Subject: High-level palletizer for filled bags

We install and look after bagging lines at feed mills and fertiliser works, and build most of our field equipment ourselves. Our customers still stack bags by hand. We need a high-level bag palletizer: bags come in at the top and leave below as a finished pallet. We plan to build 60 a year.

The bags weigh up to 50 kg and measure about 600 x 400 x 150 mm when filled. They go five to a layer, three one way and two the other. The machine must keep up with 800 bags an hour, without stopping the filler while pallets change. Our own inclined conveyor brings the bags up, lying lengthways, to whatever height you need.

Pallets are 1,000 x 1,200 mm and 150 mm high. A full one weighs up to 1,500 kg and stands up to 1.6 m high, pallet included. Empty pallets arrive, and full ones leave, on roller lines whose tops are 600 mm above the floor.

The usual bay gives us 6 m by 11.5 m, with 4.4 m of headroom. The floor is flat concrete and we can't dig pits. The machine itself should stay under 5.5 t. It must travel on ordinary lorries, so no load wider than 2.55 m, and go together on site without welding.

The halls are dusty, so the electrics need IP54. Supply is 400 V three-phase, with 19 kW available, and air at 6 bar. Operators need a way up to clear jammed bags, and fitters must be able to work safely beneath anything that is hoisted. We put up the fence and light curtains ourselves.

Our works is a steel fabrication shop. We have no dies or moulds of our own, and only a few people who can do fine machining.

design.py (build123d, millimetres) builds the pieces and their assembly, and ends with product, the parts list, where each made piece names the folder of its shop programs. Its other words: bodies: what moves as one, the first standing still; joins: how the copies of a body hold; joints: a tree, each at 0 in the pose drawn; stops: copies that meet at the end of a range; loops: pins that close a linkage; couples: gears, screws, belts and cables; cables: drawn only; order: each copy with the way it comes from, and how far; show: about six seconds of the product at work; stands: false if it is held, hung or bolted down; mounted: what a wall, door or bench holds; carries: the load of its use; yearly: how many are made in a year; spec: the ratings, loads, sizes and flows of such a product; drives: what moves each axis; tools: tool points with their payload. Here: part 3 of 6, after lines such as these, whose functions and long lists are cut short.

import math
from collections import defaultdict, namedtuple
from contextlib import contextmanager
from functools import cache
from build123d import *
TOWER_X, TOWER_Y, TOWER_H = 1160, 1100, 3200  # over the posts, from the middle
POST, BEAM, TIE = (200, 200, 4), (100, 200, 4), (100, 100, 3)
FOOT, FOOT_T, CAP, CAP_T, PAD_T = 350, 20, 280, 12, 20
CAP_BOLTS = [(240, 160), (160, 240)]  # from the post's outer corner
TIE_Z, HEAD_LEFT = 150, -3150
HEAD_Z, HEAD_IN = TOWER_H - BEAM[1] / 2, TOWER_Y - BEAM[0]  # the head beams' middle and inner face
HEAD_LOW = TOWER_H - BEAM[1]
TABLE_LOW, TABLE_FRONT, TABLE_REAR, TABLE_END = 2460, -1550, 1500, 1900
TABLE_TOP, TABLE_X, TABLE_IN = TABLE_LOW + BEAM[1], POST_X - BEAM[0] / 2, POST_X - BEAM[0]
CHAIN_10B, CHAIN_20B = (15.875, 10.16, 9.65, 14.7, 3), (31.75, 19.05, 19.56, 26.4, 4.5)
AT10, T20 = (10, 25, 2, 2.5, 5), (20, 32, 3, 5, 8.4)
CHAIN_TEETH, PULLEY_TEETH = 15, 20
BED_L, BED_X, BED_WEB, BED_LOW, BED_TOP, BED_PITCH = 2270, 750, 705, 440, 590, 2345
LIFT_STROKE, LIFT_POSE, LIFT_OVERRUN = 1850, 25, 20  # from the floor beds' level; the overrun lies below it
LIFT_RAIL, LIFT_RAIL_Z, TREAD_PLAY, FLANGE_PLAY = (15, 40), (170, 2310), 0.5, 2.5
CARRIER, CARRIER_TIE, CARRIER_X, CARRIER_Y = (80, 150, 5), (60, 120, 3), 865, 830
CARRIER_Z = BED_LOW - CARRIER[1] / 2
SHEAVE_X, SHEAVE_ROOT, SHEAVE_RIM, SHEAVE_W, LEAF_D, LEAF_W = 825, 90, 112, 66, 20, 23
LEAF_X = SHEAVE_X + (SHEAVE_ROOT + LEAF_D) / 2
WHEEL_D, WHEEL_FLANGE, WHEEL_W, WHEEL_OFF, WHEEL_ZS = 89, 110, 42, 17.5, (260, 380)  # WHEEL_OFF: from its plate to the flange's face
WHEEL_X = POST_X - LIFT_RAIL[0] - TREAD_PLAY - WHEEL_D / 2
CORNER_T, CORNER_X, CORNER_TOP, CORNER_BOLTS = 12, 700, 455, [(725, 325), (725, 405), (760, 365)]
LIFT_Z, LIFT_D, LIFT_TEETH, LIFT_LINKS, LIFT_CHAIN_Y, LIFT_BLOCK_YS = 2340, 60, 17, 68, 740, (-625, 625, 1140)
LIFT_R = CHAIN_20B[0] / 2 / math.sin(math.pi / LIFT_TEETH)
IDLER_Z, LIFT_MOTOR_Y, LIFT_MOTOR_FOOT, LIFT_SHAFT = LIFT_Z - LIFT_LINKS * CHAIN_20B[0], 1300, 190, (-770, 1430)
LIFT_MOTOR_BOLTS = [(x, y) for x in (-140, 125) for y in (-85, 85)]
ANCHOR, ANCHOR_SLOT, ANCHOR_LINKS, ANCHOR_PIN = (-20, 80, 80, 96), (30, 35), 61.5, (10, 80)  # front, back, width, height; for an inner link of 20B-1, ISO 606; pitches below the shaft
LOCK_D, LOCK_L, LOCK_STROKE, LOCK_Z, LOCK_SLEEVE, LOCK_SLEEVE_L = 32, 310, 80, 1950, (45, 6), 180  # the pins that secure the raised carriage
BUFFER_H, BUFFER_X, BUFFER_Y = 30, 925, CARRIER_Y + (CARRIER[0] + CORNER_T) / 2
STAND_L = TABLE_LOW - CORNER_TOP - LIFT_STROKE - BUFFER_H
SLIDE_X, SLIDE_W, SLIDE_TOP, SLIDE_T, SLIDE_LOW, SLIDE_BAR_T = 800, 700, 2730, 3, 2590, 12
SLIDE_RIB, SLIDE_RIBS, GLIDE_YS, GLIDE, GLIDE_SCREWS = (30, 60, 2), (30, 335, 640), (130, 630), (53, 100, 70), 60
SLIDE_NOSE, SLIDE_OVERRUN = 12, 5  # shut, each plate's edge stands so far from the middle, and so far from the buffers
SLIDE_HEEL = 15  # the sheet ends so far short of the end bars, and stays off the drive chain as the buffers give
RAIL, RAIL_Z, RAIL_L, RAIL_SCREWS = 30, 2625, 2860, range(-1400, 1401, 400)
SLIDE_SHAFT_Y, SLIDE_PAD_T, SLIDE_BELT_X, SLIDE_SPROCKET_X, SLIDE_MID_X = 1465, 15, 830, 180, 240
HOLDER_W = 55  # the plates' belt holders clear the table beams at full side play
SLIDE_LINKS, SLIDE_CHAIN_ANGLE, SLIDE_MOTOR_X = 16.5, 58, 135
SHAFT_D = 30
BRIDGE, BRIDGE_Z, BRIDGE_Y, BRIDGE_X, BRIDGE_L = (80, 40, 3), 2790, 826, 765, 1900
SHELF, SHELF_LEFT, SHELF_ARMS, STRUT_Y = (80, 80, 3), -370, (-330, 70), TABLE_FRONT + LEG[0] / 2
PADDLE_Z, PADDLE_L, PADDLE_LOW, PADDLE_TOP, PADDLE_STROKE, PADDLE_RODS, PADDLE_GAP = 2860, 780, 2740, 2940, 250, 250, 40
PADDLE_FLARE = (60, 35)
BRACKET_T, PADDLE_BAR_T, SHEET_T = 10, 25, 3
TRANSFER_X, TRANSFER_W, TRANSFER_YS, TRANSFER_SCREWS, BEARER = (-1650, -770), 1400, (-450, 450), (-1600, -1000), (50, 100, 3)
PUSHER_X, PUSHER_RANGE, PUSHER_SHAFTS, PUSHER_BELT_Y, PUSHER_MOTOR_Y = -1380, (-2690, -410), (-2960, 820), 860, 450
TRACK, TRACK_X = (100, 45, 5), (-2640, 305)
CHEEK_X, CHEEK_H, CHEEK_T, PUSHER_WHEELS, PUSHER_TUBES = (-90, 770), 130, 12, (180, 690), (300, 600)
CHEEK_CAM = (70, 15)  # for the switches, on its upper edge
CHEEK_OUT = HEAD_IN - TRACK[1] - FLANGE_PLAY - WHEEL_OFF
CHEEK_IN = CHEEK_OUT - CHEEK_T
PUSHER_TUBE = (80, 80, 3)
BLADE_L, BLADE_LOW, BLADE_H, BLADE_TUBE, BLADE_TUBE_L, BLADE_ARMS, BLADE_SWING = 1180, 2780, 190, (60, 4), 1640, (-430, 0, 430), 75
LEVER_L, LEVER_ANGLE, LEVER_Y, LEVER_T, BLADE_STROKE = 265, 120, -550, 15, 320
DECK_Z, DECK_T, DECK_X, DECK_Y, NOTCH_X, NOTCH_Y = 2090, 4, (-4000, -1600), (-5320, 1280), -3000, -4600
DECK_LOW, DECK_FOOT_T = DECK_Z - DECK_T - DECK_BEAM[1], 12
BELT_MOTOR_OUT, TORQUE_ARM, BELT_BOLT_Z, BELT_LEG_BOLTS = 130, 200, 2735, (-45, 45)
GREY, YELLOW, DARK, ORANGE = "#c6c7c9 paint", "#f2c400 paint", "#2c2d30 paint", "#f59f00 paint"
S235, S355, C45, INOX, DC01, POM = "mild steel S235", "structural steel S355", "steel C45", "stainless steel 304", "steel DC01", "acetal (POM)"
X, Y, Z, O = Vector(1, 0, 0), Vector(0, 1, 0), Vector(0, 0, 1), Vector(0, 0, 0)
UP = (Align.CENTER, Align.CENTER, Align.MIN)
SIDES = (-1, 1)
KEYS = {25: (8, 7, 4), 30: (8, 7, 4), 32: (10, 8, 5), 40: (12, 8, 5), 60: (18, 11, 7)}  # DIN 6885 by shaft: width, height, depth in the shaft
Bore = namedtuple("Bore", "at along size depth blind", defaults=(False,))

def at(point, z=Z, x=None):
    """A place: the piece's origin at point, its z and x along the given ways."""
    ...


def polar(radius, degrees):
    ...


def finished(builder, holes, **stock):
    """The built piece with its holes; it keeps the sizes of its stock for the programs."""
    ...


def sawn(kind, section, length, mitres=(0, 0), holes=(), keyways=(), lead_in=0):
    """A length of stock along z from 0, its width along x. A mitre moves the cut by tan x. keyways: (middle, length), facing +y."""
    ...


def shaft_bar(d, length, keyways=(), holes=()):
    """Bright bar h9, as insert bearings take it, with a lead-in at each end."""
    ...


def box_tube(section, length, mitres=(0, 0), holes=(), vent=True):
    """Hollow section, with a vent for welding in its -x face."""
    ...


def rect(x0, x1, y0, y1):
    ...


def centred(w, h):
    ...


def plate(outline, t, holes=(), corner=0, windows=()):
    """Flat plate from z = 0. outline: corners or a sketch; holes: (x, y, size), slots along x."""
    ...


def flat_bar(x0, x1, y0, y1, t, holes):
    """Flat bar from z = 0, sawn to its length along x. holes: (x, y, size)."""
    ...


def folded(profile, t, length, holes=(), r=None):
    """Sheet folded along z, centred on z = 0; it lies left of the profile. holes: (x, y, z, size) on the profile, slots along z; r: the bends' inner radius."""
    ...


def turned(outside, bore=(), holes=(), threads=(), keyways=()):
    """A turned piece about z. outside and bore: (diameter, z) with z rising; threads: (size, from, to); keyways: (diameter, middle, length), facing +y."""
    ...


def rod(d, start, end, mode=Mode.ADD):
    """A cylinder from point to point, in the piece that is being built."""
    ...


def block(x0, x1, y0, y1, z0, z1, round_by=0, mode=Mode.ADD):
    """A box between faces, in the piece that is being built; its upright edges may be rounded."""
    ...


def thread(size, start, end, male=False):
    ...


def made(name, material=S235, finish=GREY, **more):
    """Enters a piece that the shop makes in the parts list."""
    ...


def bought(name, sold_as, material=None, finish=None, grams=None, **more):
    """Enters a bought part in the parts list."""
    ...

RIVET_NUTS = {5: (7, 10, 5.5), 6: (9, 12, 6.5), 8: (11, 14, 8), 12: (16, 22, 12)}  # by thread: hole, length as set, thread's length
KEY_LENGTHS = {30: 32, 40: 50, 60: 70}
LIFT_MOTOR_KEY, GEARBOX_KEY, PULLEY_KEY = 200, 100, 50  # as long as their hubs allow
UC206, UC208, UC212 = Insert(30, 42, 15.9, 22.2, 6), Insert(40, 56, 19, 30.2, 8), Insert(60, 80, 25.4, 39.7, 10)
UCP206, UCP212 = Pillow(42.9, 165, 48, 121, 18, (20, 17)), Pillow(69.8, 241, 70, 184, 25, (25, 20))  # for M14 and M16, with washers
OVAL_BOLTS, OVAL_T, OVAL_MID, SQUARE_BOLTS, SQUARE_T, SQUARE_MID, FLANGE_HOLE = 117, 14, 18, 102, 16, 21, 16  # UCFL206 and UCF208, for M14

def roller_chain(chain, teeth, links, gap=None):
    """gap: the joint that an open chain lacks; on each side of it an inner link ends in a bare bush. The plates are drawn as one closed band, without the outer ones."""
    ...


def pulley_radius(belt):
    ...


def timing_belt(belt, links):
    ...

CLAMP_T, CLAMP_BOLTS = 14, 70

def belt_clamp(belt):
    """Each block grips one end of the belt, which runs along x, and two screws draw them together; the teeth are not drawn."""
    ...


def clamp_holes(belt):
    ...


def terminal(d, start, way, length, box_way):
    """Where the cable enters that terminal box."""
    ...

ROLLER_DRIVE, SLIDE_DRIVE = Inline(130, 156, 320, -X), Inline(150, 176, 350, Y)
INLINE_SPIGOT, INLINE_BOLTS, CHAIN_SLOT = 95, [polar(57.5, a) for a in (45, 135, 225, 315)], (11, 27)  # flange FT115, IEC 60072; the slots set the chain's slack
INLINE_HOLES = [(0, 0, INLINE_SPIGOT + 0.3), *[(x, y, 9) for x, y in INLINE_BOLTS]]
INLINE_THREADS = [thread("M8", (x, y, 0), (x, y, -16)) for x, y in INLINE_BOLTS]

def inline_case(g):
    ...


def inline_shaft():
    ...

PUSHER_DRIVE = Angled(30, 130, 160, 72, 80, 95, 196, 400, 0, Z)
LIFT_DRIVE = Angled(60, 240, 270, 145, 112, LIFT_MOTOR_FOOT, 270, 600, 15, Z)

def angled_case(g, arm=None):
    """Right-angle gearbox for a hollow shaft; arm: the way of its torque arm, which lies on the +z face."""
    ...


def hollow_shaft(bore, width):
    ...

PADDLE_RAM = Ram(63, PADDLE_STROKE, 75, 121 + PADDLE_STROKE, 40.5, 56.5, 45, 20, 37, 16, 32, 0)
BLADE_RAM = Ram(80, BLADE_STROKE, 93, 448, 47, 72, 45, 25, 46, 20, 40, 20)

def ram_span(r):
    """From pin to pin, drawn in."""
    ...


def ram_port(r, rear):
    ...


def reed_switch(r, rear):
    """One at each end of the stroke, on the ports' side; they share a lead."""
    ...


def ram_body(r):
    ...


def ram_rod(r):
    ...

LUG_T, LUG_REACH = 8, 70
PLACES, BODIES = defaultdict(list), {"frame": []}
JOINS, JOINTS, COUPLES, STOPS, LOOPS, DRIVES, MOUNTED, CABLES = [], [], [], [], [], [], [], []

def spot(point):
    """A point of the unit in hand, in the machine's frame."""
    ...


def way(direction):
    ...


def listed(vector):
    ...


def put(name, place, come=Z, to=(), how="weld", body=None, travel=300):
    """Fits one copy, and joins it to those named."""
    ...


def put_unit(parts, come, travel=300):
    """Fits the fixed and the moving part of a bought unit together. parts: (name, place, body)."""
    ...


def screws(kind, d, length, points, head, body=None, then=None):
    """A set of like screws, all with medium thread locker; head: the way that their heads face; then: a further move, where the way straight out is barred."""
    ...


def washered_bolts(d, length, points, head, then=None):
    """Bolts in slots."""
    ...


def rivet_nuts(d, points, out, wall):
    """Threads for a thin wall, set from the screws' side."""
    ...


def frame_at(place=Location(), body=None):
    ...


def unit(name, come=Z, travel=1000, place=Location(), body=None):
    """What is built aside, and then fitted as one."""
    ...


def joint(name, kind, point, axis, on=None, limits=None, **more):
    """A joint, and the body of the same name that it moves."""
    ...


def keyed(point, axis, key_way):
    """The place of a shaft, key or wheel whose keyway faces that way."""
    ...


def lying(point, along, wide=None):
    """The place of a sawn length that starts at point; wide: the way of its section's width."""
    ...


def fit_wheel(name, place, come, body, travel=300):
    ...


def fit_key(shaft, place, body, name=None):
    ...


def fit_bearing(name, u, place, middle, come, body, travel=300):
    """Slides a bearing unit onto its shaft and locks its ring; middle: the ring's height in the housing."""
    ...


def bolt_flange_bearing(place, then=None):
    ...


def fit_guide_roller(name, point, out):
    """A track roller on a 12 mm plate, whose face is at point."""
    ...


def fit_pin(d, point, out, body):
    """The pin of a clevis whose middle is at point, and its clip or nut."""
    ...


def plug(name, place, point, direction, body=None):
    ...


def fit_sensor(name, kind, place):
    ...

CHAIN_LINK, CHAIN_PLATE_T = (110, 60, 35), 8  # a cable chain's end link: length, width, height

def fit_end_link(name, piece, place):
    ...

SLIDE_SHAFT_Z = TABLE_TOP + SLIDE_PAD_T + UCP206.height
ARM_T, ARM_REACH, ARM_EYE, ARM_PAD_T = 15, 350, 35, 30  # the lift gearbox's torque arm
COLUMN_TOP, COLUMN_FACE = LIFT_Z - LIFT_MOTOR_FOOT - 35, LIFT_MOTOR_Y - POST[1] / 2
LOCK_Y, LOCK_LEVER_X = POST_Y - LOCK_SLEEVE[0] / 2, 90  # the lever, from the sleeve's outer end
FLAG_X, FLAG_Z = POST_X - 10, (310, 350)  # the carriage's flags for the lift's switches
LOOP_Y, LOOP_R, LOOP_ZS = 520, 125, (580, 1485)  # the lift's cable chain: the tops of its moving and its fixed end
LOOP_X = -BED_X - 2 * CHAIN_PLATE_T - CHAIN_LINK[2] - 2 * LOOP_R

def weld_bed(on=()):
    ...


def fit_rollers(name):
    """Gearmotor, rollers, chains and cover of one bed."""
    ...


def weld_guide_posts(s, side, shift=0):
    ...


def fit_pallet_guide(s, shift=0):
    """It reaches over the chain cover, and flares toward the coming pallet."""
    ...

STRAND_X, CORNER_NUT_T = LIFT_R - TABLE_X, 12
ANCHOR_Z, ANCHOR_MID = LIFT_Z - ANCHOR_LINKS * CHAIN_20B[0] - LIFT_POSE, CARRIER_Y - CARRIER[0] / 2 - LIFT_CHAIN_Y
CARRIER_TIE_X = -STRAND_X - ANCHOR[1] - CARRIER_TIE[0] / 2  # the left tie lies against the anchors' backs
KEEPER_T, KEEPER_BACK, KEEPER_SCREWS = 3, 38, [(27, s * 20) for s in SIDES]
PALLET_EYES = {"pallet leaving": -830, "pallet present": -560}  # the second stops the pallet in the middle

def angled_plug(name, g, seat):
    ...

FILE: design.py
def build_lift():
    shaft = joint("lift shaft", "hinge", (-TABLE_X, 0, LIFT_Z), Y)
    on_shaft = lambda y, s=1: at((-TABLE_X, y, LIFT_Z), s * Y, -s * Z)  # the keys face -x
    wheels = {}
    with unit("lift shaft", [-Z * 30, X * 500, -Z * 500, -Y * 3500]):
        put("Lift shaft", on_shaft(LIFT_SHAFT[0]), body=shaft)
        for s in SIDES:
            fit_bearing("Lift block", UC212, at((-TABLE_X, LIFT_BLOCK_YS[s > 0], LIFT_Z), -s * Y, s * X), 0, s * Y, shaft, 900)
        for s in SIDES:
            fit_key(LIFT_D, on_shaft(s * (LIFT_CHAIN_Y - 25)), shaft)
            wheels[s] = fit_wheel("Lift sprocket", on_shaft(s * LIFT_CHAIN_Y, -s), s * Y, shaft, 800)
        fit_bearing("Lift block", UC212, at((-TABLE_X, LIFT_BLOCK_YS[2], LIFT_Z), -Y, X), 0, Y, shaft, 400)
        fit_key(LIFT_D, on_shaft(LIFT_MOTOR_Y), shaft, "Lift motor key")
    for s in SIDES:
        washered_bolts(16, 60, [(-TABLE_X + s * UCP212.bolts / 2, y, LIFT_Z + UCP212.height - UCP212.foot) for y in LIFT_BLOCK_YS], -Z)
    seat = at((-TABLE_X, LIFT_MOTOR_Y, LIFT_Z), -Y, X)
    motor = put_unit([("Lift motor", seat, None), ("Lift motor shaft", on_shaft(LIFT_MOTOR_Y), shaft)], Y, 900)
    put("Lift torque arm", seat, X, travel=400)  # the gearbox rides on the shaft, and the column takes only its torque
    screws("Bolt", 20, 45, [(x - TABLE_X, LIFT_MOTOR_Y + y, LIFT_Z - LIFT_MOTOR_FOOT - ARM_T) for x, y in LIFT_MOTOR_BOLTS], -Z)
    screws("Bolt", 20, 60, [(-TABLE_X, COLUMN_FACE - ARM_PAD_T - ARM_EYE, LIFT_Z - ARM_REACH)], -Y)
    angled_plug("lift", LIFT_DRIVE, seat)
    idlers = {}
    for s in SIDES:
        centre = Vector(-TABLE_X, s * LIFT_CHAIN_Y, IDLER_Z)
        body = joint(f"lift idler {len(idlers) + 1}", "hinge", centre, Y)
        idlers[s] = body, put_unit([("Idler hub", at(centre, s * Y), None), ("Idler sprocket", at(centre, Y, -Z), body)], Z)[1]
        screws("Bolt", 20, 80, [centre - s * Y * 40], -s * Y)
        put("Nut M20", at(centre + s * Y * 20, s * Y), [s * Y * 25, Z * 300, X * 600])
        for point, out in (((LEAF_X, s * CARRIER_Y, TABLE_LOW - 40), -Z), ((-LEAF_X, s * CARRIER_Y, FOOT_T + 40), Z)):
            with unit(f"leaf chain anchor {len(PLACES['Leaf chain anchor']) + 1}", [out * 330, -X * math.copysign(400, point[0])]):
                put("Leaf chain anchor", at(point, out))
                put("Nut M20", at(point, out), -out, travel=55)
    low = [put("Buffer", Pos(sx * BUFFER_X, sy * BUFFER_Y, FOOT_T + STAND_L), Z, travel=20) for sx in SIDES for sy in SIDES]
    top = [put("Buffer", at((BUFFER_X, s * BUFFER_Y, TABLE_LOW - STAND_L), -Z), -Z, travel=20) for s in SIDES]

    lift = joint("lift", "slide", (0, 0, CARRIER_Z), Z, limits=(-LIFT_POSE - LIFT_OVERRUN, LIFT_STROKE - LIFT_POSE))
    seats = {s: at((STRAND_X, s * (CARRIER_Y - CARRIER[0] / 2), ANCHOR_Z), -s * Z, X) for s in SIDES}
    with unit("lift carriage", [Z * 300, X * 45, -Y * 2600], place=Pos(0, 0, LIFT_POSE), body=lift):
        beams = [put("Carrier beam", lying((-s * CARRIER_X, s * CARRIER_Y, CARRIER_Z), s * X, s * Y)) for s in SIDES]
        anchors = {s: put("Chain anchor", seats[s], -s * Y, beam) for s, beam in zip(SIDES, beams)}
        for s, blocks in zip(SIDES, (anchors.values(), ())):
            put("Carrier tie", lying((s * CARRIER_TIE_X, CARRIER[0] / 2 - CARRIER_Y, BED_LOW - 65), Y, s * X), Z, [*beams, *blocks])
        for sx in SIDES:
            for sy, beam in zip(SIDES, beams):
                middle = sy * (CARRIER_Y + CARRIER[0] / 2 - CARRIER[2] - CORNER_NUT_T / 2)
                put("Corner nut plate", at((0, middle + sx * CORNER_NUT_T / 2, 0), -sx * Y, sx * X), sx * X, beam, travel=200)
        sides, _ = weld_bed(beams)
        weld_guide_posts(-1, sides[0])
        put("Chain plate", at((-BED_X, LOOP_Y, LOOP_ZS[0]), -X, -Z), -X, sides[0])
        for y in PALLET_EYES.values():
            put("Eye post", at((BED_X, y, 0), X, Z), X, sides[1])
        for sx in SIDES:
            for sy in SIDES:
                centre = Vector(sx * SHEAVE_X, sy * CARRIER_Y, CARRIER_Z)
                body = joint(f"sheave {len(PLACES['Sheave']) + 1}", "hinge", centre, Y)
                with unit(body, sx * X, 120, body=body):
                    sheave = put("Sheave", at(centre, Y))
                    for s in SIDES:
                        put("Bush", at(centre + s * Y * SHEAVE_W / 2, s * Y), s * Y, sheave, "press", travel=30)
                put("Sheave pin", at(centre - sy * Y * (CARRIER[0] / 2 - 0.1), sy * Y), sy * Y, travel=90)
        fit_rollers("lift rollers")
        for name, y in PALLET_EYES.items():
            fit_sensor(name, "Photo eye", at((BED_X + 8, y, 690), X))
        fit_pallet_guide(-1)
        fit_end_link("lift moving", "Moving end link", at((-BED_X - CHAIN_PLATE_T, LOOP_Y, LOOP_ZS[0]), -X, -Z))
    with frame_at(Pos(0, 0, LIFT_POSE), lift):
        corners = {}
        for sx in SIDES:
            for sy in SIDES:
                face = sy * (CARRIER_Y + CARRIER[0] / 2 + CORNER_T)
                with unit(f"guide corner {len(corners) + 1}", [sy * Y * (FLANGE_PLAY - 0.2), -sx * X * 12, sy * Y * 88, -Z * 150, -sx * X * 160, sy * Y * 600]):
                    corners[sx, sy] = put("Corner plate", at((0, face - sy * CORNER_T / 2 + sx * CORNER_T / 2, 0), -sx * Y, sx * X))
                    if sx < 0:
                        put("Switch flag", at((-FLAG_X + 4, face - sy * (CORNER_T + LUG_REACH / 2), sum(FLAG_Z) / 2), X, Y), -sy * Y, corners[sx, sy])
                    for z in WHEEL_ZS:
                        fit_guide_roller(f"lift wheel {len(PLACES['Guide roller']) + 1}", (sx * WHEEL_X, face, z), sy * Y)
                screws("Bolt", 10, 30, [(sx * x, face, z) for x, z in CORNER_BOLTS], sy * Y)
    for s in SIDES:
        chain = put("Lift chain", at((-TABLE_X, s * LIFT_CHAIN_Y, LIFT_Z), Y, -Z), "wound")
        COUPLES.append({"follows": idlers[s][0], "drive": shaft, "between": [idlers[s][1], wheels[s]], "belt": chain})
        with frame_at(Pos(0, 0, LIFT_POSE) * seats[s], lift):
            for e in SIDES:
                put("Anchor pin", at(Z * e * CHAIN_20B[0], Y), Y, travel=ANCHOR_PIN[1] + 10)
            put("Pin keeper", at(Y * ANCHOR[2], Y, X), Y, travel=30)
            screws("Cap screw", 6, 12, [(x, ANCHOR[2] + KEEPER_T, z) for x, z in KEEPER_SCREWS], Y)
        put("Leaf chain", at((0, s * CARRIER_Y, CARRIER_Z + LIFT_POSE), -Y, X), "threaded", body=lift)
    fit_end_link("lift fixed", "Lift cable chain", at((LOOP_X + CHAIN_PLATE_T, LOOP_Y, LOOP_ZS[1]), X, -Z))
    for s, name in zip(SIDES, ("front lock pin", "rear lock pin")):  # pushed in under the raised carriage's corner plates, before anyone works below it
        with frame_at(keyed((-TOWER_X, s * LOCK_Y, LOCK_Z), X, -s * Y)):
            pin = put("Lock pin", Pos(0, 0, LOCK_SLEEVE_L + 15 - LOCK_L), -Z, body=name, travel=LOCK_L)
            lever = put("Clamping lever", at((0, LOCK_D / 2 - KEYS[LOCK_D][2] + 25, LOCK_LEVER_X), Y, -Z), Y, travel=40)
            joint(name, "slide", O, Z, limits=(0, LOCK_STROKE), holds_by=[lever, pin])
        STOPS.extend({"joint": name, "at": end, "between": [pin, lever]} for end in (0, LOCK_STROKE))
    COUPLES.append({"follows": shaft, "drive": lift, "ratio": round(math.degrees(1 / LIFT_R), 4), "between": [wheels[1], anchors[1]], "belt": chain})
    STOPS.extend([{"joint": lift, "at": -LIFT_POSE - LIFT_OVERRUN, "between": [corners[-1, -1], low[0]]}, {"joint": lift, "at": LIFT_STROKE - LIFT_POSE, "between": [corners[1, -1], top[0]]}])
    DRIVES.append({"joint": lift, "by": motor, "rated": 20300, "peak": 30000, "speed": 350, "brake": True})


# ---------------------------------------------------------------- slide plates and squaring paddles
SLIDE_MOTOR = "helical gear motor 2.2 kW 400 V with brake and encoder, ratio 6.8, 210 rpm, 94 N m"
SLIDE_KEYS = [8 - SLIDE_BELT_X, SLIDE_SPROCKET_X + 10, SLIDE_BELT_X - 8]
SLIDE_CHAIN_WAY = Vector(0, *polar(1, SLIDE_CHAIN_ANGLE))
SLIDE_MOTOR_AT = Vector(SLIDE_MOTOR_X, -SLIDE_SHAFT_Y, SLIDE_SHAFT_Z) + SLIDE_CHAIN_WAY * SLIDE_LINKS * CHAIN_10B[0]
SHELF_TOP, HOLDER_T, RAIL_PLAY = BRIDGE_Z + SHELF[1] / 2, 25, (3, 0.6)  # play on each side, for the welded frames' scatter, and over the rail
SHELF_CAP_T, SHELF_BOLTS = 15, [(a * 22, b * 22) for a in SIDES for b in SIDES]
NOSE_PAD, NOSE_Z = (60, 50, 20), 2635
RAM_BOLTS = [(a * PADDLE_RAM.screws / 2, b * PADDLE_RAM.screws / 2) for a in SIDES for b in SIDES]
GUIDE_ROD_D, GUIDE_BOLTS, LINEAR_L, MANIFOLD_X, MANIFOLD_SCREWS = 25, 30, 104, -600, (-75, 75)


def run_of(belt):
    """From the pulleys' axis to the middle of a run, teeth included."""
    return pulley_radius(belt) - belt[3] / 2


@made("Slide sheet", INOX, "brushed stainless")
def make_slide_sheet():
    return plate(rect(-SLIDE_X, SLIDE_X, SLIDE_NOSE, SLIDE_W - SLIDE_HEEL), SLIDE_T, corner=3)


@made("Slide end bar", INOX, "brushed stainless")
def make_slide_end_bar():
    holes = [(y + s * GLIDE_SCREWS / 2, RAIL_Z, 9) for y in GLIDE_YS for s in SIDES]
    return plate(rect(SLIDE_NOSE, SLIDE_W, SLIDE_LOW, SLIDE_TOP - SLIDE_T), SLIDE_BAR_T, holes, 3, windows=[(sum(GLIDE_YS) / 2, RAIL_Z - 5, 340, 30)])


@made("Nose pad", INOX, "brushed stainless")
def make_nose_pad():  # those of the front plate take buffers, and those of the rear plate meet them
    wide, high, t = NOSE_PAD
    return flat_bar(-wide / 2, wide / 2, -high / 2, high / 2, t, [(0, 0, "M10")])


@made("Slide rib", INOX, "brushed stainless")
def make_slide_rib():
    return box_tube(SLIDE_RIB, 2 * (SLIDE_X - SLIDE_BAR_T))


@made("Slide belt holder", INOX, "brushed stainless")
def make_slide_belt_holder():
    return flat_bar(-50, 50, SLIDE_BELT_X - SLIDE_X - HOLDER_W, SLIDE_BELT_X - SLIDE_X, HOLDER_T, [(x, y, "M5") for x, y in clamp_holes(AT10)])


@made("Glide", POM, "white plastic")
def make_glide():
    """Its back lies on z = 0; the rail runs along x in the slot."""
    deep, long, high = GLIDE
    floor = TABLE_IN - RAIL - SLIDE_X - RAIL_PLAY[0]
    with BuildPart() as glide:
        block(-long / 2, long / 2, -high / 2, high / 2, 0, deep)
        block(-long / 2, long / 2, -(RAIL + RAIL_PLAY[1]) / 2, (RAIL + RAIL_PLAY[1]) / 2, floor, deep, mode=Mode.SUBTRACT)
    bar = dict(kind="rect", section=(high, deep), axis="X", centre=(0, 0, deep / 2), start=-long / 2, length=long)
    return finished(glide, [Bore((s * GLIDE_SCREWS / 2, 0, 0), Z, "M8", 20, True) for s in SIDES], process="mill", slot=((0, 0, deep), RAIL + RAIL_PLAY[1], deep - floor), **bar)


@made("Slide shaft", C45, "bright steel")
def make_slide_shaft():
    return shaft_bar(SHAFT_D, BRIDGE_L, [(x + BRIDGE_L / 2, KEY_LENGTHS[SHAFT_D]) for x in SLIDE_KEYS])


@made("Long bridge")
def make_long_bridge():
    holes = [Bore((0, s * BRIDGE[1] / 2, BRIDGE_L / 2 + e * TABLE_X), -s * Y, d, BRIDGE[2]) for s, d in zip(SIDES, (13, 28)) for e in SIDES]  # bolt below, socket above
    holes += [Bore((0, BRIDGE[1] / 2, BRIDGE_L / 2 + MANIFOLD_X + x), -Y, RIVET_NUTS[5][0], BRIDGE[2]) for x in MANIFOLD_SCREWS]
    return box_tube(BRIDGE, BRIDGE_L, holes=holes, vent=False)


@made("Short bridge")
def make_short_bridge():
    return box_tube(BRIDGE, 2 * BRIDGE_Y - BRIDGE[0])


@made("Shelf arm")
def make_shelf_arm():
    return box_tube(BRIDGE, round(-SLIDE_MOTOR_AT.Y) - SHELF[0] / 2 - BRIDGE_Y - BRIDGE[0] / 2)


@made("Shelf strut")
def make_shelf_strut():  # takes the chain's pull to the front beam
    holes = [Bore((0, s * BRIDGE[1] / 2, STRUT_Y - TABLE_FRONT), -s * Y, d, BRIDGE[2]) for s, d in zip(SIDES, (13, 28))]
    return box_tube(BRIDGE, round(SLIDE_MOTOR_AT.Y) - SHELF[0] / 2 - TABLE_FRONT, holes=holes, vent=False)


@made("Motor shelf")
def make_motor_shelf():
    return box_tube(SHELF, SLIDE_MOTOR_X - SHELF_CAP_T - SHELF_LEFT, vent=False)


@made("Shelf cap")
def make_shelf_cap():
    return plate(centred(*SHELF[:2]), SHELF_CAP_T, [(x, y, "M10") for x, y in SHELF_BOLTS], 6)


@made("Slide motor plate")
def make_slide_motor_plate():  # along x it is upright
    mid = BRIDGE_Z - SLIDE_MOTOR_AT.Z
    outline = [(mid - 45, -42), (mid + 40, -42), (-55, -75), (75, -75), (75, 75), (-55, 75), (mid + 40, 42), (mid - 45, 42)]
    return plate(outline, 10, [*INLINE_HOLES, *[(mid + x, y, CHAIN_SLOT) for x, y in SHELF_BOLTS]], 4)


@made("Paddle bracket")
def make_paddle_bracket():
    holes = [(0, 0, PADDLE_RAM.collar + 0.3), *[(x, y, 9) for x, y in RAM_BOLTS], *[(s * PADDLE_RODS, 0, 40.3) for s in SIDES]]
    holes += [(s * PADDLE_RODS + e * GUIDE_BOLTS, 0, "M6") for s in SIDES for e in SIDES]
    return plate(rect(-PADDLE_RODS - 55, PADDLE_RODS + 55, BRIDGE_Z - BRIDGE[1] / 2 + 8 - PADDLE_Z, 48), BRACKET_T, holes, 8)


@made("Paddle", INOX, "brushed stainless")
def make_paddle():  # its flared ends lead the bags in
    half, (long, back) = PADDLE_L / 2, PADDLE_FLARE
    return folded([(-half, back), (long - half, 0), (half - long, 0), (half, back)], SHEET_T, PADDLE_TOP - PADDLE_LOW)


@made("Paddle bar", INOX, "brushed stainless", threads=[thread("M16x1.5", O, Z * PADDLE_BAR_T), *[thread("M16", X * s * PADDLE_RODS, X * s * PADDLE_RODS + Z * PADDLE_BAR_T) for s in SIDES]])
def make_paddle_bar():
    return flat_bar(-PADDLE_RODS - 30, PADDLE_RODS + 30, -25, 25, PADDLE_BAR_T, [(0, 0, "M16x1.5"), *[(s * PADDLE_RODS, 0, "M16") for s in SIDES]])


@made("Guide rod", "hardened shaft steel", "ground steel", threads=[thread("M16", -Z * 4, -Z * 22, True)])
def make_guide_rod():
    d, long = GUIDE_ROD_D - 0.02, PADDLE_STROKE + 170
    return turned([(13, -22), (16, -20.5), (16, -4), (13, -4), (13, 0), (d, 0), (d, long - 1), (d - 2, long)], holes=[Bore((-d / 2, 0, long - 10), X, 6, d)], threads=[("M16", -22, -4)])

@bought("Linear bearing", "flanged linear ball bearing, long, bore 25, with wipers", "steel", "steel", 560)
def make_linear_bearing():
    with BuildPart() as bearing:
        with BuildSketch():
            SlotOverall(2 * GUIDE_BOLTS + 20, 46)
            with GridLocations(2 * GUIDE_BOLTS, 0, 2, 1):
                Circle(3.3, mode=Mode.SUBTRACT)
        extrude(amount=8)
        rod(40, -Z * 8, Z * LINEAR_L)
        rod(GUIDE_ROD_D + 0.03, -Z * 8, Z * LINEAR_L, Mode.SUBTRACT)
    return bearing.part


COLLAR_SCREW = Vector(7, 17.5, 7.5)  # the seat of its head


@bought("Stop collar", "slit clamping collar 25 x 45 x 15, for a screw M6", "steel", "blackened steel", 115, threads=[thread("M6", COLLAR_SCREW - X * 7.8, COLLAR_SCREW - X * 18)])
def make_stop_collar():  # sets the layer's size; drawn at the longest stroke
    with BuildPart() as collar:
        rod(45, O, Z * 15)
        rod(GUIDE_ROD_D - 0.02, O, Z * 15, Mode.SUBTRACT)
        block(-0.8, 0.8, 0, 25, 0, 15, mode=Mode.SUBTRACT)
        for d, to in ((10.5, 18), (6.6, -7), (6, -30)):
            rod(d, COLLAR_SCREW, COLLAR_SCREW + X * to, Mode.SUBTRACT)
    return collar.part


def valve_block(length, high):
    with BuildPart() as valves:
        block(-length / 2 - 20, length / 2 + 20, -30, 30, 0, 8)
        block(-length / 2, length / 2, -30, 30, 8, 30)
        with GridLocations(28, 0, round(length / 28), 1):
            Box(24, 76, high, align=UP)
        for x in MANIFOLD_SCREWS:
            rod(5.5, X * x, X * x + Z * 8, Mode.SUBTRACT)
    return valves.part


bought("Valve bank", "valve bank with four 5/2 solenoid valves 24 V 3 W, G1/4, 10 bar", "aluminium", "#55585c paint", 1100)(lambda: valve_block(124, 75))
bought("Valve", "5/2 solenoid valves 24 V 3 W on a base, with silencers, G1/4, 10 bar", "aluminium", DARK, 700)(lambda: valve_block(124, 52))
bought("Slide motor", SLIDE_MOTOR, "aluminium", "#45474b paint", 30000, threads=INLINE_THREADS)(lambda: inline_case(SLIDE_DRIVE))
bought("Slide motor shaft", SLIDE_MOTOR, "steel", "steel", 900)(inline_shaft)
bought("Slide chain", "roller chain 10B-1, simplex, 48 pitches", "steel", "grey steel", 720)(lambda: roller_chain(CHAIN_10B, CHAIN_TEETH, SLIDE_LINKS))
bought("Slide belt", "timing belt AT10, 25 wide, steel cords, open, 6060 long", "rubber", "black rubber", 720, flexible=True)(lambda: timing_belt(AT10, 2 * SLIDE_SHAFT_Y / AT10[0]))
bought("Slide belt clamp", "belt tensioning clamp for AT10, 25 wide", "aluminium", "aluminium", 260)(lambda: belt_clamp(AT10))
PADDLE_CYLINDER = "pneumatic cylinder ISO 15552, bore 63, stroke 250, with flow controls and reed switches, 1870 N"
bought("Paddle cylinder", PADDLE_CYLINDER, "aluminium", "anodised aluminium", 2400, threads=[thread("M8", (x, y, 0), (x, y, -16)) for x, y in RAM_BOLTS])(lambda: ram_body(PADDLE_RAM))
bought("Paddle cylinder rod", PADDLE_CYLINDER, "steel", "chrome", 1200, threads=[thread("M16x1.5", Z * PADDLE_RAM.shoulder, Z * (PADDLE_RAM.shoulder + PADDLE_RAM.nose), True)])(lambda: ram_rod(PADDLE_RAM))


def fit_clamp(name, belt, place, body):
    with frame_at(place, body):
        clamp = put(name, Location(), Z, travel=30)
        screws("Cap screw", 5, 20, [(x, y, CLAMP_T - 5) for x, y in clamp_holes(belt)], Z)
    return clamp


def ram_plugs(name, r, place, body=None):
    for rear in (0, 1):
        plug(f"{name} {'rear' if rear else 'front'}", place, ram_port(r, rear), Y, body)
    plug(f"{name} switches", place, reed_switch(r, 0), Y, body)


def build_slide_plates():
    clamps, bars, buffers, noses = {}, {}, {}, {}
    for s, body in zip(SIDES, ("slide plates", "rear slide plate")):
        joint(body, "slide", (0, s * SLIDE_W / 2, RAIL_Z), s * Y, limits=(-SLIDE_OVERRUN, SLIDE_W))
        buffers[s] = [put("Buffer", at((sx * (SLIDE_X - SLIDE_BAR_T / 2), s * (2 * SLIDE_W + BUFFER_H), RAIL_Z - 5), -s * Y), -s * Y) for sx in SIDES]
        for sx in SIDES:
            for y in GLIDE_YS:
                put("Glide", at((sx * SLIDE_X, s * y, RAIL_Z), sx * X, Y), -sx * X, body=body)
        seat = SLIDE_SHAFT_Z + s * run_of(AT10) - CLAMP_T / 2  # the front plate hangs on the lower runs, the rear one on the upper
        with unit(body, Z, 600, body=body):
            sheet = put("Slide sheet", at((0, 0, SLIDE_TOP - SLIDE_T), Z, s * X))
            bars[s] = [put("Slide end bar", at((sx * (SLIDE_X - SLIDE_BAR_T / 2) - s * SLIDE_BAR_T / 2, 0, 0), s * X, s * Y), -Z, sheet) for sx in SIDES]
            for y in SLIDE_RIBS:
                put("Slide rib", lying((SLIDE_BAR_T - SLIDE_X, s * y, SLIDE_TOP - SLIDE_T - SLIDE_RIB[1] / 2), X, Y), -Z, [sheet, *bars[s]])
            for sx, bar in zip(SIDES, bars[s]):
                put("Slide belt holder", at((sx * SLIDE_BELT_X, s * SLIDE_W / 2, seat - HOLDER_T), Z, sx * Y), sx * X, bar)
                nose = Vector(sx * (SLIDE_X - SLIDE_BAR_T - NOSE_PAD[0] / 2), s * (BUFFER_H / 2 + SLIDE_OVERRUN), NOSE_Z)
                noses[s] = put("Nose pad", at(nose, s * Y), -Z, bar)
                if s < 0:
                    noses[s] = put("Buffer", at(nose, Y), Y, travel=20)
        for sx in SIDES:
            screws("Bolt", 8, 30, [(sx * (SLIDE_X - SLIDE_BAR_T), s * y + e * GLIDE_SCREWS / 2, RAIL_Z) for y in GLIDE_YS for e in SIDES], -sx * X, body, -Z * 200)
            clamps[s, sx] = fit_clamp("Slide belt clamp", AT10, at((sx * SLIDE_BELT_X, s * SLIDE_W / 2, seat), Z, sx * Y), body)
        STOPS.append({"joint": body, "at": SLIDE_W, "between": [bars[s][0], buffers[s][0]]})
    STOPS.append({"joint": "slide plates", "at": -SLIDE_OVERRUN, "between": [noses[-1], noses[1]]})
    pulleys, key_way = {}, X.cross(SLIDE_CHAIN_WAY)
    for s, body in zip(SIDES, ("slide shaft", "slide idler shaft")):
        on_shaft = lambda x, e=1: keyed((x, s * SLIDE_SHAFT_Y, SLIDE_SHAFT_Z), e * X, key_way)
        joint(body, "hinge", (0, s * SLIDE_SHAFT_Y, SLIDE_SHAFT_Z), X)
        with unit(body, Z, 600):
            put("Slide shaft", on_shaft(-BRIDGE_L / 2), body=body)
            if s < 0:
                fit_key(SHAFT_D, on_shaft(SLIDE_KEYS[1]), body)
                driven = fit_wheel("Shaft sprocket", on_shaft(SLIDE_SPROCKET_X), X, body, 900)
            fit_bearing("Pillow block", UC206, keyed((SLIDE_MID_X, s * SLIDE_SHAFT_Y, SLIDE_SHAFT_Z), X, -Z), 0, X, body, 800)
            for sx in SIDES:
                fit_key(SHAFT_D, on_shaft(sx * SLIDE_KEYS[2]), body)
                pulleys[s, sx] = fit_wheel("Slide pulley", on_shaft(sx * SLIDE_BELT_X, -sx), sx * X, body)
                fit_bearing("Pillow block", UC206, keyed((sx * TABLE_X, s * SLIDE_SHAFT_Y, SLIDE_SHAFT_Z), -sx * X, -Z), 0, sx * X, body)
        washered_bolts(14, 35, [(x, s * SLIDE_SHAFT_Y + e * UCP206.bolts / 2, TABLE_TOP + SLIDE_PAD_T + UCP206.foot) for x in (-TABLE_X, SLIDE_MID_X, TABLE_X) for e in SIDES], Z)
    belts = [put("Slide belt", at((sx * SLIDE_BELT_X, -SLIDE_SHAFT_Y, SLIDE_SHAFT_Z), X, Y), "threaded") for sx in SIDES]
    per_mm = round(math.degrees(1 / pulley_radius(AT10)), 4)
    COUPLES.extend([
        {"follows": "slide shaft", "drive": "slide plates", "ratio": -per_mm, "between": [pulleys[-1, 1], clamps[-1, 1]], "belt": belts[1]},
        {"follows": "slide idler shaft", "drive": "slide shaft", "between": [pulleys[1, -1], pulleys[-1, -1]], "belt": belts[0]},
        {"follows": "rear slide plate", "drive": "slide idler shaft", "ratio": round(-1 / per_mm, 5), "between": [clamps[1, 1], pulleys[1, 1]], "belt": belts[1]}])
    return driven


def fit_paddle(name, place):
    """place: the middle of the bracket's back, z toward the layer, y up."""
    face = BRACKET_T + PADDLE_GAP
    with frame_at(place):
        joint(name, "slide", O, Z, limits=(0, PADDLE_STROKE))
        cylinder = put_unit([("Paddle cylinder", Location(), None), ("Paddle cylinder rod", Location(), name)], [-Z * 85, Y * 300])
        screws("Cap screw", 8, 25, [(x, y, BRACKET_T) for x, y in RAM_BOLTS], Z)
        bearings = [put("Linear bearing", at((s * PADDLE_RODS, 0, 0), -Z), -Z, travel=150) for s in SIDES]
        screws("Cap screw", 6, 16, [(s * PADDLE_RODS + e * GUIDE_BOLTS, 0, -8) for s in SIDES for e in SIDES], -Z)
        put("Rod nut", Pos(0, 0, face - 8), Z, body=name, travel=80)
        with unit(name, Z, 200, body=name):
            bar = put("Paddle bar", Pos(0, 0, face))
            put("Paddle", at((0, (PADDLE_LOW + PADDLE_TOP) / 2 - PADDLE_Z, face + PADDLE_BAR_T + SHEET_T), Y, X), Z, bar)
        for s, bearing in zip(SIDES, bearings):
            guide = put("Guide rod", at((s * PADDLE_RODS, 0, face), -Z), -Z, body=name, travel=250)
            with frame_at(at((s * PADDLE_RODS, 0, -LINEAR_L - PADDLE_STROKE), -Z, Y), name):
                collar = put("Stop collar", Location(), Z, guide, "clamp", travel=30)
                screws("Cap screw", 6, 16, [COLLAR_SCREW], X)
        STOPS.append({"joint": name, "at": PADDLE_STROKE, "between": [collar, bearing]})
        ram_plugs(name, PADDLE_RAM, Location())
    DRIVES.append({"joint": name, "by": cylinder, "rated": 1680, "peak": 1870, "speed": 200})


def build_bridge(driven):
    """The frame over the slide plates, with the paddles and the plates' motor."""
    backs = {"front paddle": keyed((0, BRIDGE[0] / 2 - BRIDGE_Y, PADDLE_Z), Y, Z), "rear paddle": keyed((0, BRIDGE_Y - BRIDGE[0] / 2, PADDLE_Z), -Y, Z), "end paddle": keyed((BRIDGE_X - BRIDGE[0] / 2, 0, PADDLE_Z), -X, Z)}
    shelf_y, motor = round(SLIDE_MOTOR_AT.Y), joint("slide motor", "hinge", SLIDE_MOTOR_AT, X)
    with unit("bridge", [Z * 40, -Y * 2800]):
        bridges = [put("Long bridge", lying((-BRIDGE_L / 2, s * BRIDGE_Y, BRIDGE_Z), X, Y)) for s in SIDES]
        bridges.append(put("Short bridge", lying((BRIDGE_X, BRIDGE[0] / 2 - BRIDGE_Y, BRIDGE_Z), Y, -X), Z, list(bridges)))
        for place, bridge in zip(backs.values(), bridges):
            put("Paddle bracket", place, Z, bridge)
        arms = [put("Shelf arm", lying((x, shelf_y + SHELF[0] / 2, BRIDGE_Z), Y, X), Z, bridges[0]) for x in SHELF_ARMS]
        shelf = put("Motor shelf", lying((SHELF_LEFT, shelf_y, BRIDGE_Z), X, Y), -Y, arms)
        put("Shelf strut", lying((SHELF_ARMS[1], TABLE_FRONT, BRIDGE_Z), Y, -X), -Y, shelf)
        seat = at(SLIDE_MOTOR_AT, X, Y)
        end = Vector(SLIDE_MOTOR_X, SLIDE_MOTOR_AT.Y, BRIDGE_Z)
        put("Shelf cap", at(end - X * SHELF_CAP_T, X, Z), X, shelf)
        put("Slide motor plate", at(SLIDE_MOTOR_AT, X, Z), X)
        washered_bolts(10, 25, [end + Vector(10, y, z) for z, y in SHELF_BOLTS], X)
        for name in ("front paddle", "rear paddle"):
            fit_paddle(name, backs[name])
        turn = lambda x, e: keyed(SLIDE_MOTOR_AT + X * x, e * X, SLIDE_CHAIN_WAY.cross(X))
        unit_copies = put_unit([("Slide motor", seat, None), ("Slide motor shaft", turn(0, 1), motor)], -X)
        screws("Bolt", 8, 25, [SLIDE_MOTOR_AT + Vector(10, y, z) for y, z in INLINE_BOLTS], X)
        driver = fit_wheel("Motor sprocket", turn(SLIDE_SPROCKET_X - SLIDE_MOTOR_X, -1), X, motor)
        plug("slide motor", seat, terminal(SLIDE_DRIVE.motor_d, -Z * SLIDE_DRIVE.case, -Z, SLIDE_DRIVE.motor_l, SLIDE_DRIVE.box), -Z)
        bank = Pos(MANIFOLD_X, -BRIDGE_Y, BRIDGE_Z + BRIDGE[1] / 2)
        rivet_nuts(5, [bank.position + X * x for x in MANIFOLD_SCREWS], Z, bridges[0])
        put("Valve bank", bank)
        screws("Cap screw", 5, 20, [bank.position + Vector(x, 0, 8) for x in MANIFOLD_SCREWS], Z)
    for sx in SIDES:
        screws("Bolt", 12, 20, [(sx * TABLE_X, sy * BRIDGE_Y, BRIDGE_Z - BRIDGE[1] / 2 + BRIDGE[2]) for sy in SIDES], Z, then=sx * X * 400)
    screws("Bolt", 12, 20, [(SHELF_ARMS[1], STRUT_Y, BRIDGE_Z - BRIDGE[1] / 2 + BRIDGE[2])], Z)
    fit_paddle("end paddle", backs["end paddle"])
    chain = put("Slide chain", at((SLIDE_SPROCKET_X, -SLIDE_SHAFT_Y, SLIDE_SHAFT_Z), X, SLIDE_CHAIN_WAY), "wound")
    COUPLES.append({"follows": motor, "drive": "slide shaft", "between": [driver, driven], "belt": chain})
    DRIVES.append({"joint": "slide plates", "by": unit_copies, "rated": 2800, "peak": 4200, "speed": 700, "brake": True})
    put("Transfer plate", Pos(0, 0, TABLE_TOP + BEARER[1]))
    screws("Sunk screw", 6, 20, [(x, y, TABLE_TOP + BEARER[1] + 5) for x in TRANSFER_SCREWS for y in TRANSFER_YS], Z)


# ---------------------------------------------------------------- head and pusher
PUSHER_MOTOR = "helical-bevel gear motor 2.2 kW 400 V with brake and encoder, ratio 9.5, 150 rpm, 133 N m, hollow shaft 30"
BLADE_CYLINDER = "pneumatic cylinder ISO 15552, bore 80, stroke 320, with clevises, flow controls and reed switches, 3016 N"
PUSHER_HOLDER_T, PUSHER_SHAFT_L, STOP_ANGLE, STOP_BOLTS = 15, 1940, (150, 90, 10), (60, 120)
PUSHER_SHAFT_Z = HEAD_Z + PUSHER_TUBE[1] / 2 + PUSHER_HOLDER_T + CLAMP_T / 2 - run_of(T20)
PUSHER_KEY_Y, HEAD_PAD_Y = PUSHER_BELT_Y - 8, HEAD_IN - PAD_T
LEVER_TIP = polar(LEVER_L, LEVER_ANGLE)
RAM_PIN = (LEVER_TIP[0] + ram_span(BLADE_RAM) + BLADE_STROKE, LEVER_TIP[1])
HEAD_POST_X, HEAD_POST_Y, HEAD_FOOT_BOLTS = HEAD_LEFT + BEAM[0] / 2, TOWER_Y - BEAM[0] / 2, [(-72, -72), (72, 72), (-72, 72), (72, -72)]
VALVE_Y, VALVE_Z, BLADE_FACE = -780, 350, 30
HEAD_EYES = (820, 65, 25)  # holes in the end beams' outer faces: from the middle, over the middle, size; slots on the machine
TRAY_X, TRAY_Y, TRAY_R, TRAY_HANGERS, TRAY_HANGER_T = (-2500, -1330), 795, 63, (-2250, -1400), 8  # the pusher's cable chain and its trough
TRAY_Z = HEAD_Z - PUSHER_TUBE[1] / 2 - CHAIN_PLATE_T - CHAIN_LINK[2] - 2 * TRAY_R


@made("Long head beam")
def make_long_head_beam():
    return box_tube(BEAM, TOWER_X - HEAD_LEFT - BEAM[0], (-45, 45))


@made("End head beam")
def make_end_head_beam():
    y, z, d = HEAD_EYES
    return box_tube(BEAM, 2 * HEAD_POST_Y, (-45, 45), [Bore((BEAM[0] / 2, -z, HEAD_POST_Y + s * y), -X, d, BEAM[2]) for s in SIDES])


@made("Chain trough", DC01)
def make_chain_trough():
    half = CHAIN_LINK[1] / 2 + 6
    return folded([(half, 30), (half, 0), (-half, 0), (-half, 30)], 2, TRAY_X[1] - TRAY_X[0])


@made("Trough hanger")
def make_trough_hanger():
    seat, tip = TRAY_Z - 2, TRAY_Y - 45
    return plate([(tip, seat), (tip, seat - 30), (HEAD_IN + 30, seat - 50), (TOWER_Y - 20, HEAD_LOW), (HEAD_IN + 10, HEAD_LOW), (HEAD_IN - 30, seat)], TRAY_HANGER_T, corner=3)


@made("Head pad")
def make_head_pad():
    return plate([(0, 0), (CAP, 0), (CAP, 185), (185, CAP), (0, CAP)], PAD_T, [(x, y, "M16") for x, y in CAP_BOLTS], 8, windows=[(110, 110, 100, 100)])


@made("Head post")
def make_head_post():
    return box_tube(TIE, HEAD_LOW - DECK_Z - DECK_FOOT_T)


@made("Head foot")
def make_head_foot():
    return plate(centred(180, 180), DECK_FOOT_T, [(x, y, 9) for x, y in HEAD_FOOT_BOLTS], 8)


@made("Track", finish="bright steel")
def make_track():
    return sawn("channel", TRACK, TRACK_X[1] - TRACK_X[0])


@made("Bearing pad")
def make_bearing_pad():
    return plate(centred(160, 90), PAD_T, [(s * OVAL_BOLTS / 2, 0, "M14") for s in SIDES], 6)


@made("Stop pad")
def make_stop_pad():
    return plate(rect(0, STOP_ANGLE[0], -40, 40), PAD_T, [(x, 0, "M12") for x in STOP_BOLTS], 6)


@made("Stop angle")
def make_stop_angle():
    t = STOP_ANGLE[2]
    return sawn("angle", STOP_ANGLE, 70, holes=[*[Bore((x, t, 35), -Y, 13, t) for x in STOP_BOLTS], Bore((0, HEAD_PAD_Y - CHEEK_OUT + CHEEK_T / 2, 35), X, "M10", t)])


@made("Torque lug")
def make_torque_lug():
    return plate(rect(-25, TOWER_X - BEAM[0] - PUSHER_SHAFTS[1] - TORQUE_ARM, -30, 30), 12, [(0, 0, "M12")], 4)


STUB_ROOTS = (HEAD_LEFT + BEAM[0], TOWER_X - BEAM[0])


def bearing_stub(k):
    """From an end beam to the pad of a shaft's third bearing."""
    return box_tube(BEARER, abs(STUB_ROOTS[k] - PUSHER_SHAFTS[k]) - UCP206.height - SLIDE_PAD_T, vent=False)


@made("Idler stub")
def make_idler_stub():
    return bearing_stub(0)


@made("Drive stub")
def make_drive_stub():
    return bearing_stub(1)


@made("Pusher shaft", C45, "bright steel")
def make_pusher_shaft():
    keys = [(-PUSHER_KEY_Y, PULLEY_KEY), (PUSHER_MOTOR_Y, GEARBOX_KEY), (PUSHER_KEY_Y, PULLEY_KEY)]
    return shaft_bar(SHAFT_D, PUSHER_SHAFT_L, [(y + PUSHER_SHAFT_L / 2, long) for y, long in keys])


@made("Cheek")
def make_cheek():
    holes = [*[(x, 0, "H20") for x in PUSHER_WHEELS], *[(s * OVAL_BOLTS / 2, 0, "M14") for s in SIDES]]
    (back, front), half, (cam, rise) = CHEEK_X, CHEEK_H / 2, CHEEK_CAM
    outline = [(back, -half), (front, -half), (front, half - rise), (back + cam + rise, half - rise), (back + cam, half), (back, half)]
    return plate(outline, CHEEK_T, holes, 6, windows=[(sum(PUSHER_TUBES) / 2, 0, 200, 50)])


@made("Pusher tube")
def make_pusher_tube():
    return box_tube(PUSHER_TUBE, 2 * CHEEK_IN)


@made("Pusher belt holder")
def make_pusher_belt_holder():
    return plate(centred(100, 58), PUSHER_HOLDER_T, [(x, y, "M5") for x, y in clamp_holes(T20)], 3)


@made("Cylinder stand")
def make_cylinder_stand():
    (x, z), root, half = RAM_PIN, PUSHER_TUBES[1], PUSHER_TUBE[0] / 2
    saddle = [(root - half, half), (root + half, half), (root + half, 8 - half), (root + half + 25, 8 - half)]
    return plate([*saddle, (x + 34, z - 85), (x + 22, z + 22), (x - 22, z + 22), (x - 22, z - 65)], LEVER_T, [(x, z, "H20")], 5)


@made("Valve stand")
def make_valve_stand():
    return box_tube((40, 40, 2), VALVE_Z - PUSHER_TUBE[1] / 2)


@made("Valve shelf")
def make_valve_shelf():
    return plate(centred(200, 64), 5, [(x, 0, "M5") for x in MANIFOLD_SCREWS], 6)


@made("Blade tube")
def make_blade_tube():
    return sawn("tube", BLADE_TUBE, BLADE_TUBE_L, holes=[Bore((-BLADE_TUBE[0] / 2, 0, 150), X, 6, BLADE_TUBE[1] + 2)])


@made("Blade journal", S355, "bright steel")
def make_blade_journal():
    plug_d, long = BLADE_TUBE[0] - 2 * BLADE_TUBE[1] - 0.1, CHEEK_IN - 3.5 - BLADE_TUBE_L / 2
    return turned([(plug_d - 2, -40), (plug_d, -39), (plug_d, 10), (SHAFT_D - 0.02, 10), (SHAFT_D - 0.02, long - 1), (SHAFT_D - 2, long)])


def hub_plate(outline, t, holes=(), relief=None):
    """A plate that is welded round the blade's tube; relief: the middle and width of a round-ended notch, open toward +x."""
    with BuildSketch() as face:
        Circle(BLADE_TUBE[0] / 2 + 18)
        Polygon(*outline, align=None)
        if relief:
            with Locations((relief[0] + relief[2], relief[1])):
                SlotCenterToCenter(2 * relief[2], relief[2], mode=Mode.SUBTRACT)
    return plate(face.sketch, t, [(0, 0, BLADE_TUBE[0] + 0.4), *holes])


@made("Blade arm")
def make_blade_arm():  # 58 deep behind the notch for the blade's upper lip
    low, lip = BLADE_LOW - HEAD_Z + 12, BLADE_LOW + BLADE_H - HEAD_Z
    return hub_plate([(-44, -10), (-60, lip), (-10, low), (BLADE_FACE, low), (BLADE_FACE, -10)], 12, relief=(BLADE_FACE - 16, lip, 32))


@made("Blade lever")
def make_blade_lever():
    return hub_plate([(10, -44), (LEVER_L - 50, -20), (LEVER_L + 12, -20), (LEVER_L + 22, -9), (LEVER_L + 22, 9), (LEVER_L + 12, 20), (LEVER_L - 50, 20), (10, 44)], LEVER_T, [(LEVER_L, 0, "H20")])


@made("Blade", INOX, "brushed stainless")
def make_blade():
    return folded([(-25, 0), (0, 0), (0, BLADE_H), (-25, BLADE_H)], SHEET_T, BLADE_L)


bought("Pusher motor", PUSHER_MOTOR, "cast iron", DARK, 42000)(lambda: angled_case(PUSHER_DRIVE, X))
bought("Pusher motor shaft", PUSHER_MOTOR, "steel", "steel", 1600)(lambda: hollow_shaft(SHAFT_D, PUSHER_DRIVE.width))
bought("Pusher belt", "timing belt T20, 32 wide, steel cords, open, 7960 long", "rubber", "black rubber", 1900, flexible=True)(lambda: timing_belt(T20, (PUSHER_SHAFTS[1] - PUSHER_SHAFTS[0]) / T20[0]))
bought("Pusher belt clamp", "belt tensioning clamp for T20, 32 wide", "aluminium", "aluminium", 280)(lambda: belt_clamp(T20))
bought("Blade cylinder", BLADE_CYLINDER, "aluminium", "#6e7176 paint", 5000)(lambda: ram_body(BLADE_RAM))
bought("Blade cylinder rod", BLADE_CYLINDER, "steel", "chrome", 2900)(lambda: ram_rod(BLADE_RAM))


def fit_swinging_ram(name, r, piece, rear, front, out, on, works, come, swing):
    """A cylinder between two pins along out; it hangs on one body and works another."""
    along = (front - rear).normalized()
    place = keyed(rear + along * (r.body + 2 * r.pin + 2), along, Z)
    stroke = (front - rear).length - ram_span(r)
    barrel = joint(f"{name} cylinder", "hinge", rear, out, on, swing)
    piston = joint(f"{name} piston", "slide", rear, along, barrel, (-stroke, r.stroke - stroke))
    copies = put_unit([(piece, place, barrel), (f"{piece} rod", place * Pos(0, 0, stroke), piston)], come)
    fit_pin(r.pin, rear, out, barrel)
    fit_pin(r.pin, front, out, piston)
    LOOPS.append({"between": [piston, works], "at": listed(spot(front)), "axis": listed(way(out))})
    ram_plugs(name, r, place, barrel)
    return copies


def build_pusher(tracks):
    pusher = joint("pusher", "slide", (PUSHER_X, 0, HEAD_Z), X, limits=[x - PUSHER_X for x in PUSHER_RANGE])
    with unit(pusher, [X * (175 - PUSHER_X), Z * 700], place=Pos(PUSHER_X, 0, HEAD_Z), body=pusher):
        cheeks = [put("Cheek", at((0, s * (CHEEK_IN + CHEEK_T / 2) + CHEEK_T / 2, 0), -Y, X)) for s in SIDES[:1]]
        tubes = [put("Pusher tube", lying((x, -CHEEK_IN, 0), Y, X), Z, cheeks) for x in PUSHER_TUBES]
        cheeks.append(put("Cheek", at((0, CHEEK_OUT, 0), -Y, X), Y, tubes))
        for s in SIDES:
            put("Pusher belt holder", Pos(PUSHER_TUBES[0], s * PUSHER_BELT_Y, PUSHER_TUBE[1] / 2), Z, tubes[0])
        link = at((PUSHER_TUBES[0] + 90, TRAY_Y, -PUSHER_TUBE[1] / 2), -Z, -X)
        put("Chain plate", link, -Z, tubes[0])
        fit_end_link("pusher moving", "Moving end link", link * Pos(0, 0, CHAIN_PLATE_T))
        put("Cylinder stand", at((0, LEVER_Y + LEVER_T / 2, 0), -Y, X), Z, tubes[1])
        stand = put("Valve stand", Pos(PUSHER_TUBES[0], VALVE_Y, PUSHER_TUBE[1] / 2), Z, tubes[0])
        shelf = Vector(PUSHER_TUBES[0] - 100, VALVE_Y, VALVE_Z)
        put("Valve shelf", Pos(shelf + X * 40), Z, stand)
        put("Valve", Pos(shelf + X * 40 + Z * 5))
        screws("Cap screw", 5, 16, [shelf + Vector(40 + x, 0, 13) for x in MANIFOLD_SCREWS], Z)
        for s, track in zip(SIDES, tracks):
            for x in PUSHER_WHEELS:
                name = f"pusher wheel {len(PLACES['Guide roller']) - 7}"
                COUPLES.append({"follows": name, "drive": pusher, "between": [fit_guide_roller(name, (x, s * CHEEK_OUT, 0), s * Y), track], "friction": True})
        blade = joint("blade", "hinge", O, Y, limits=(0, BLADE_SWING))
        seats = [at((0, s * CHEEK_IN, 0), -s * Y, -s * X) for s in SIDES]
        with unit(blade, Z, 500):
            with frame_at(body=blade):
                tube = put("Blade tube", lying((0, -BLADE_TUBE_L / 2, 0), Y, X))
                arms = [put("Blade arm", at((0, y + 6, 0), -Y, X), Y, tube, travel=1400) for y in BLADE_ARMS]
                put("Blade lever", at((0, LEVER_Y + LEVER_T / 2, 0), -Y, (LEVER_TIP[0], 0, LEVER_TIP[1])), -Y, tube, travel=400)
                put("Blade", at((BLADE_FACE + SHEET_T, 0, BLADE_LOW - HEAD_Z), -Y, X), X, arms)
                for s in SIDES:
                    put("Blade journal", at((0, s * BLADE_TUBE_L / 2, 0), s * Y), s * Y, tube)
            for s, seat in zip(SIDES, seats):
                fit_bearing("Flange bearing", UC206, seat, OVAL_MID, s * Y, blade)
        for seat in seats:
            bolt_flange_bearing(seat)
        pins = [Vector(x, LEVER_Y, z) for x, z in (RAM_PIN, LEVER_TIP)]
        cylinder = fit_swinging_ram(blade, BLADE_RAM, "Blade cylinder", *pins, Y, pusher, blade, Z, (-6, 6))
        clamps = [fit_clamp("Pusher belt clamp", T20, at((PUSHER_TUBES[0], s * PUSHER_BELT_Y, PUSHER_TUBE[1] / 2 + PUSHER_HOLDER_T), Z, -s * X), pusher) for s in SIDES]
    DRIVES.append({"joint": blade, "by": cylinder, "rated": 620, "peak": 690, "speed": 100})  # down, where it pushes; right up the lever gives 470 N m
    return cheeks, clamps
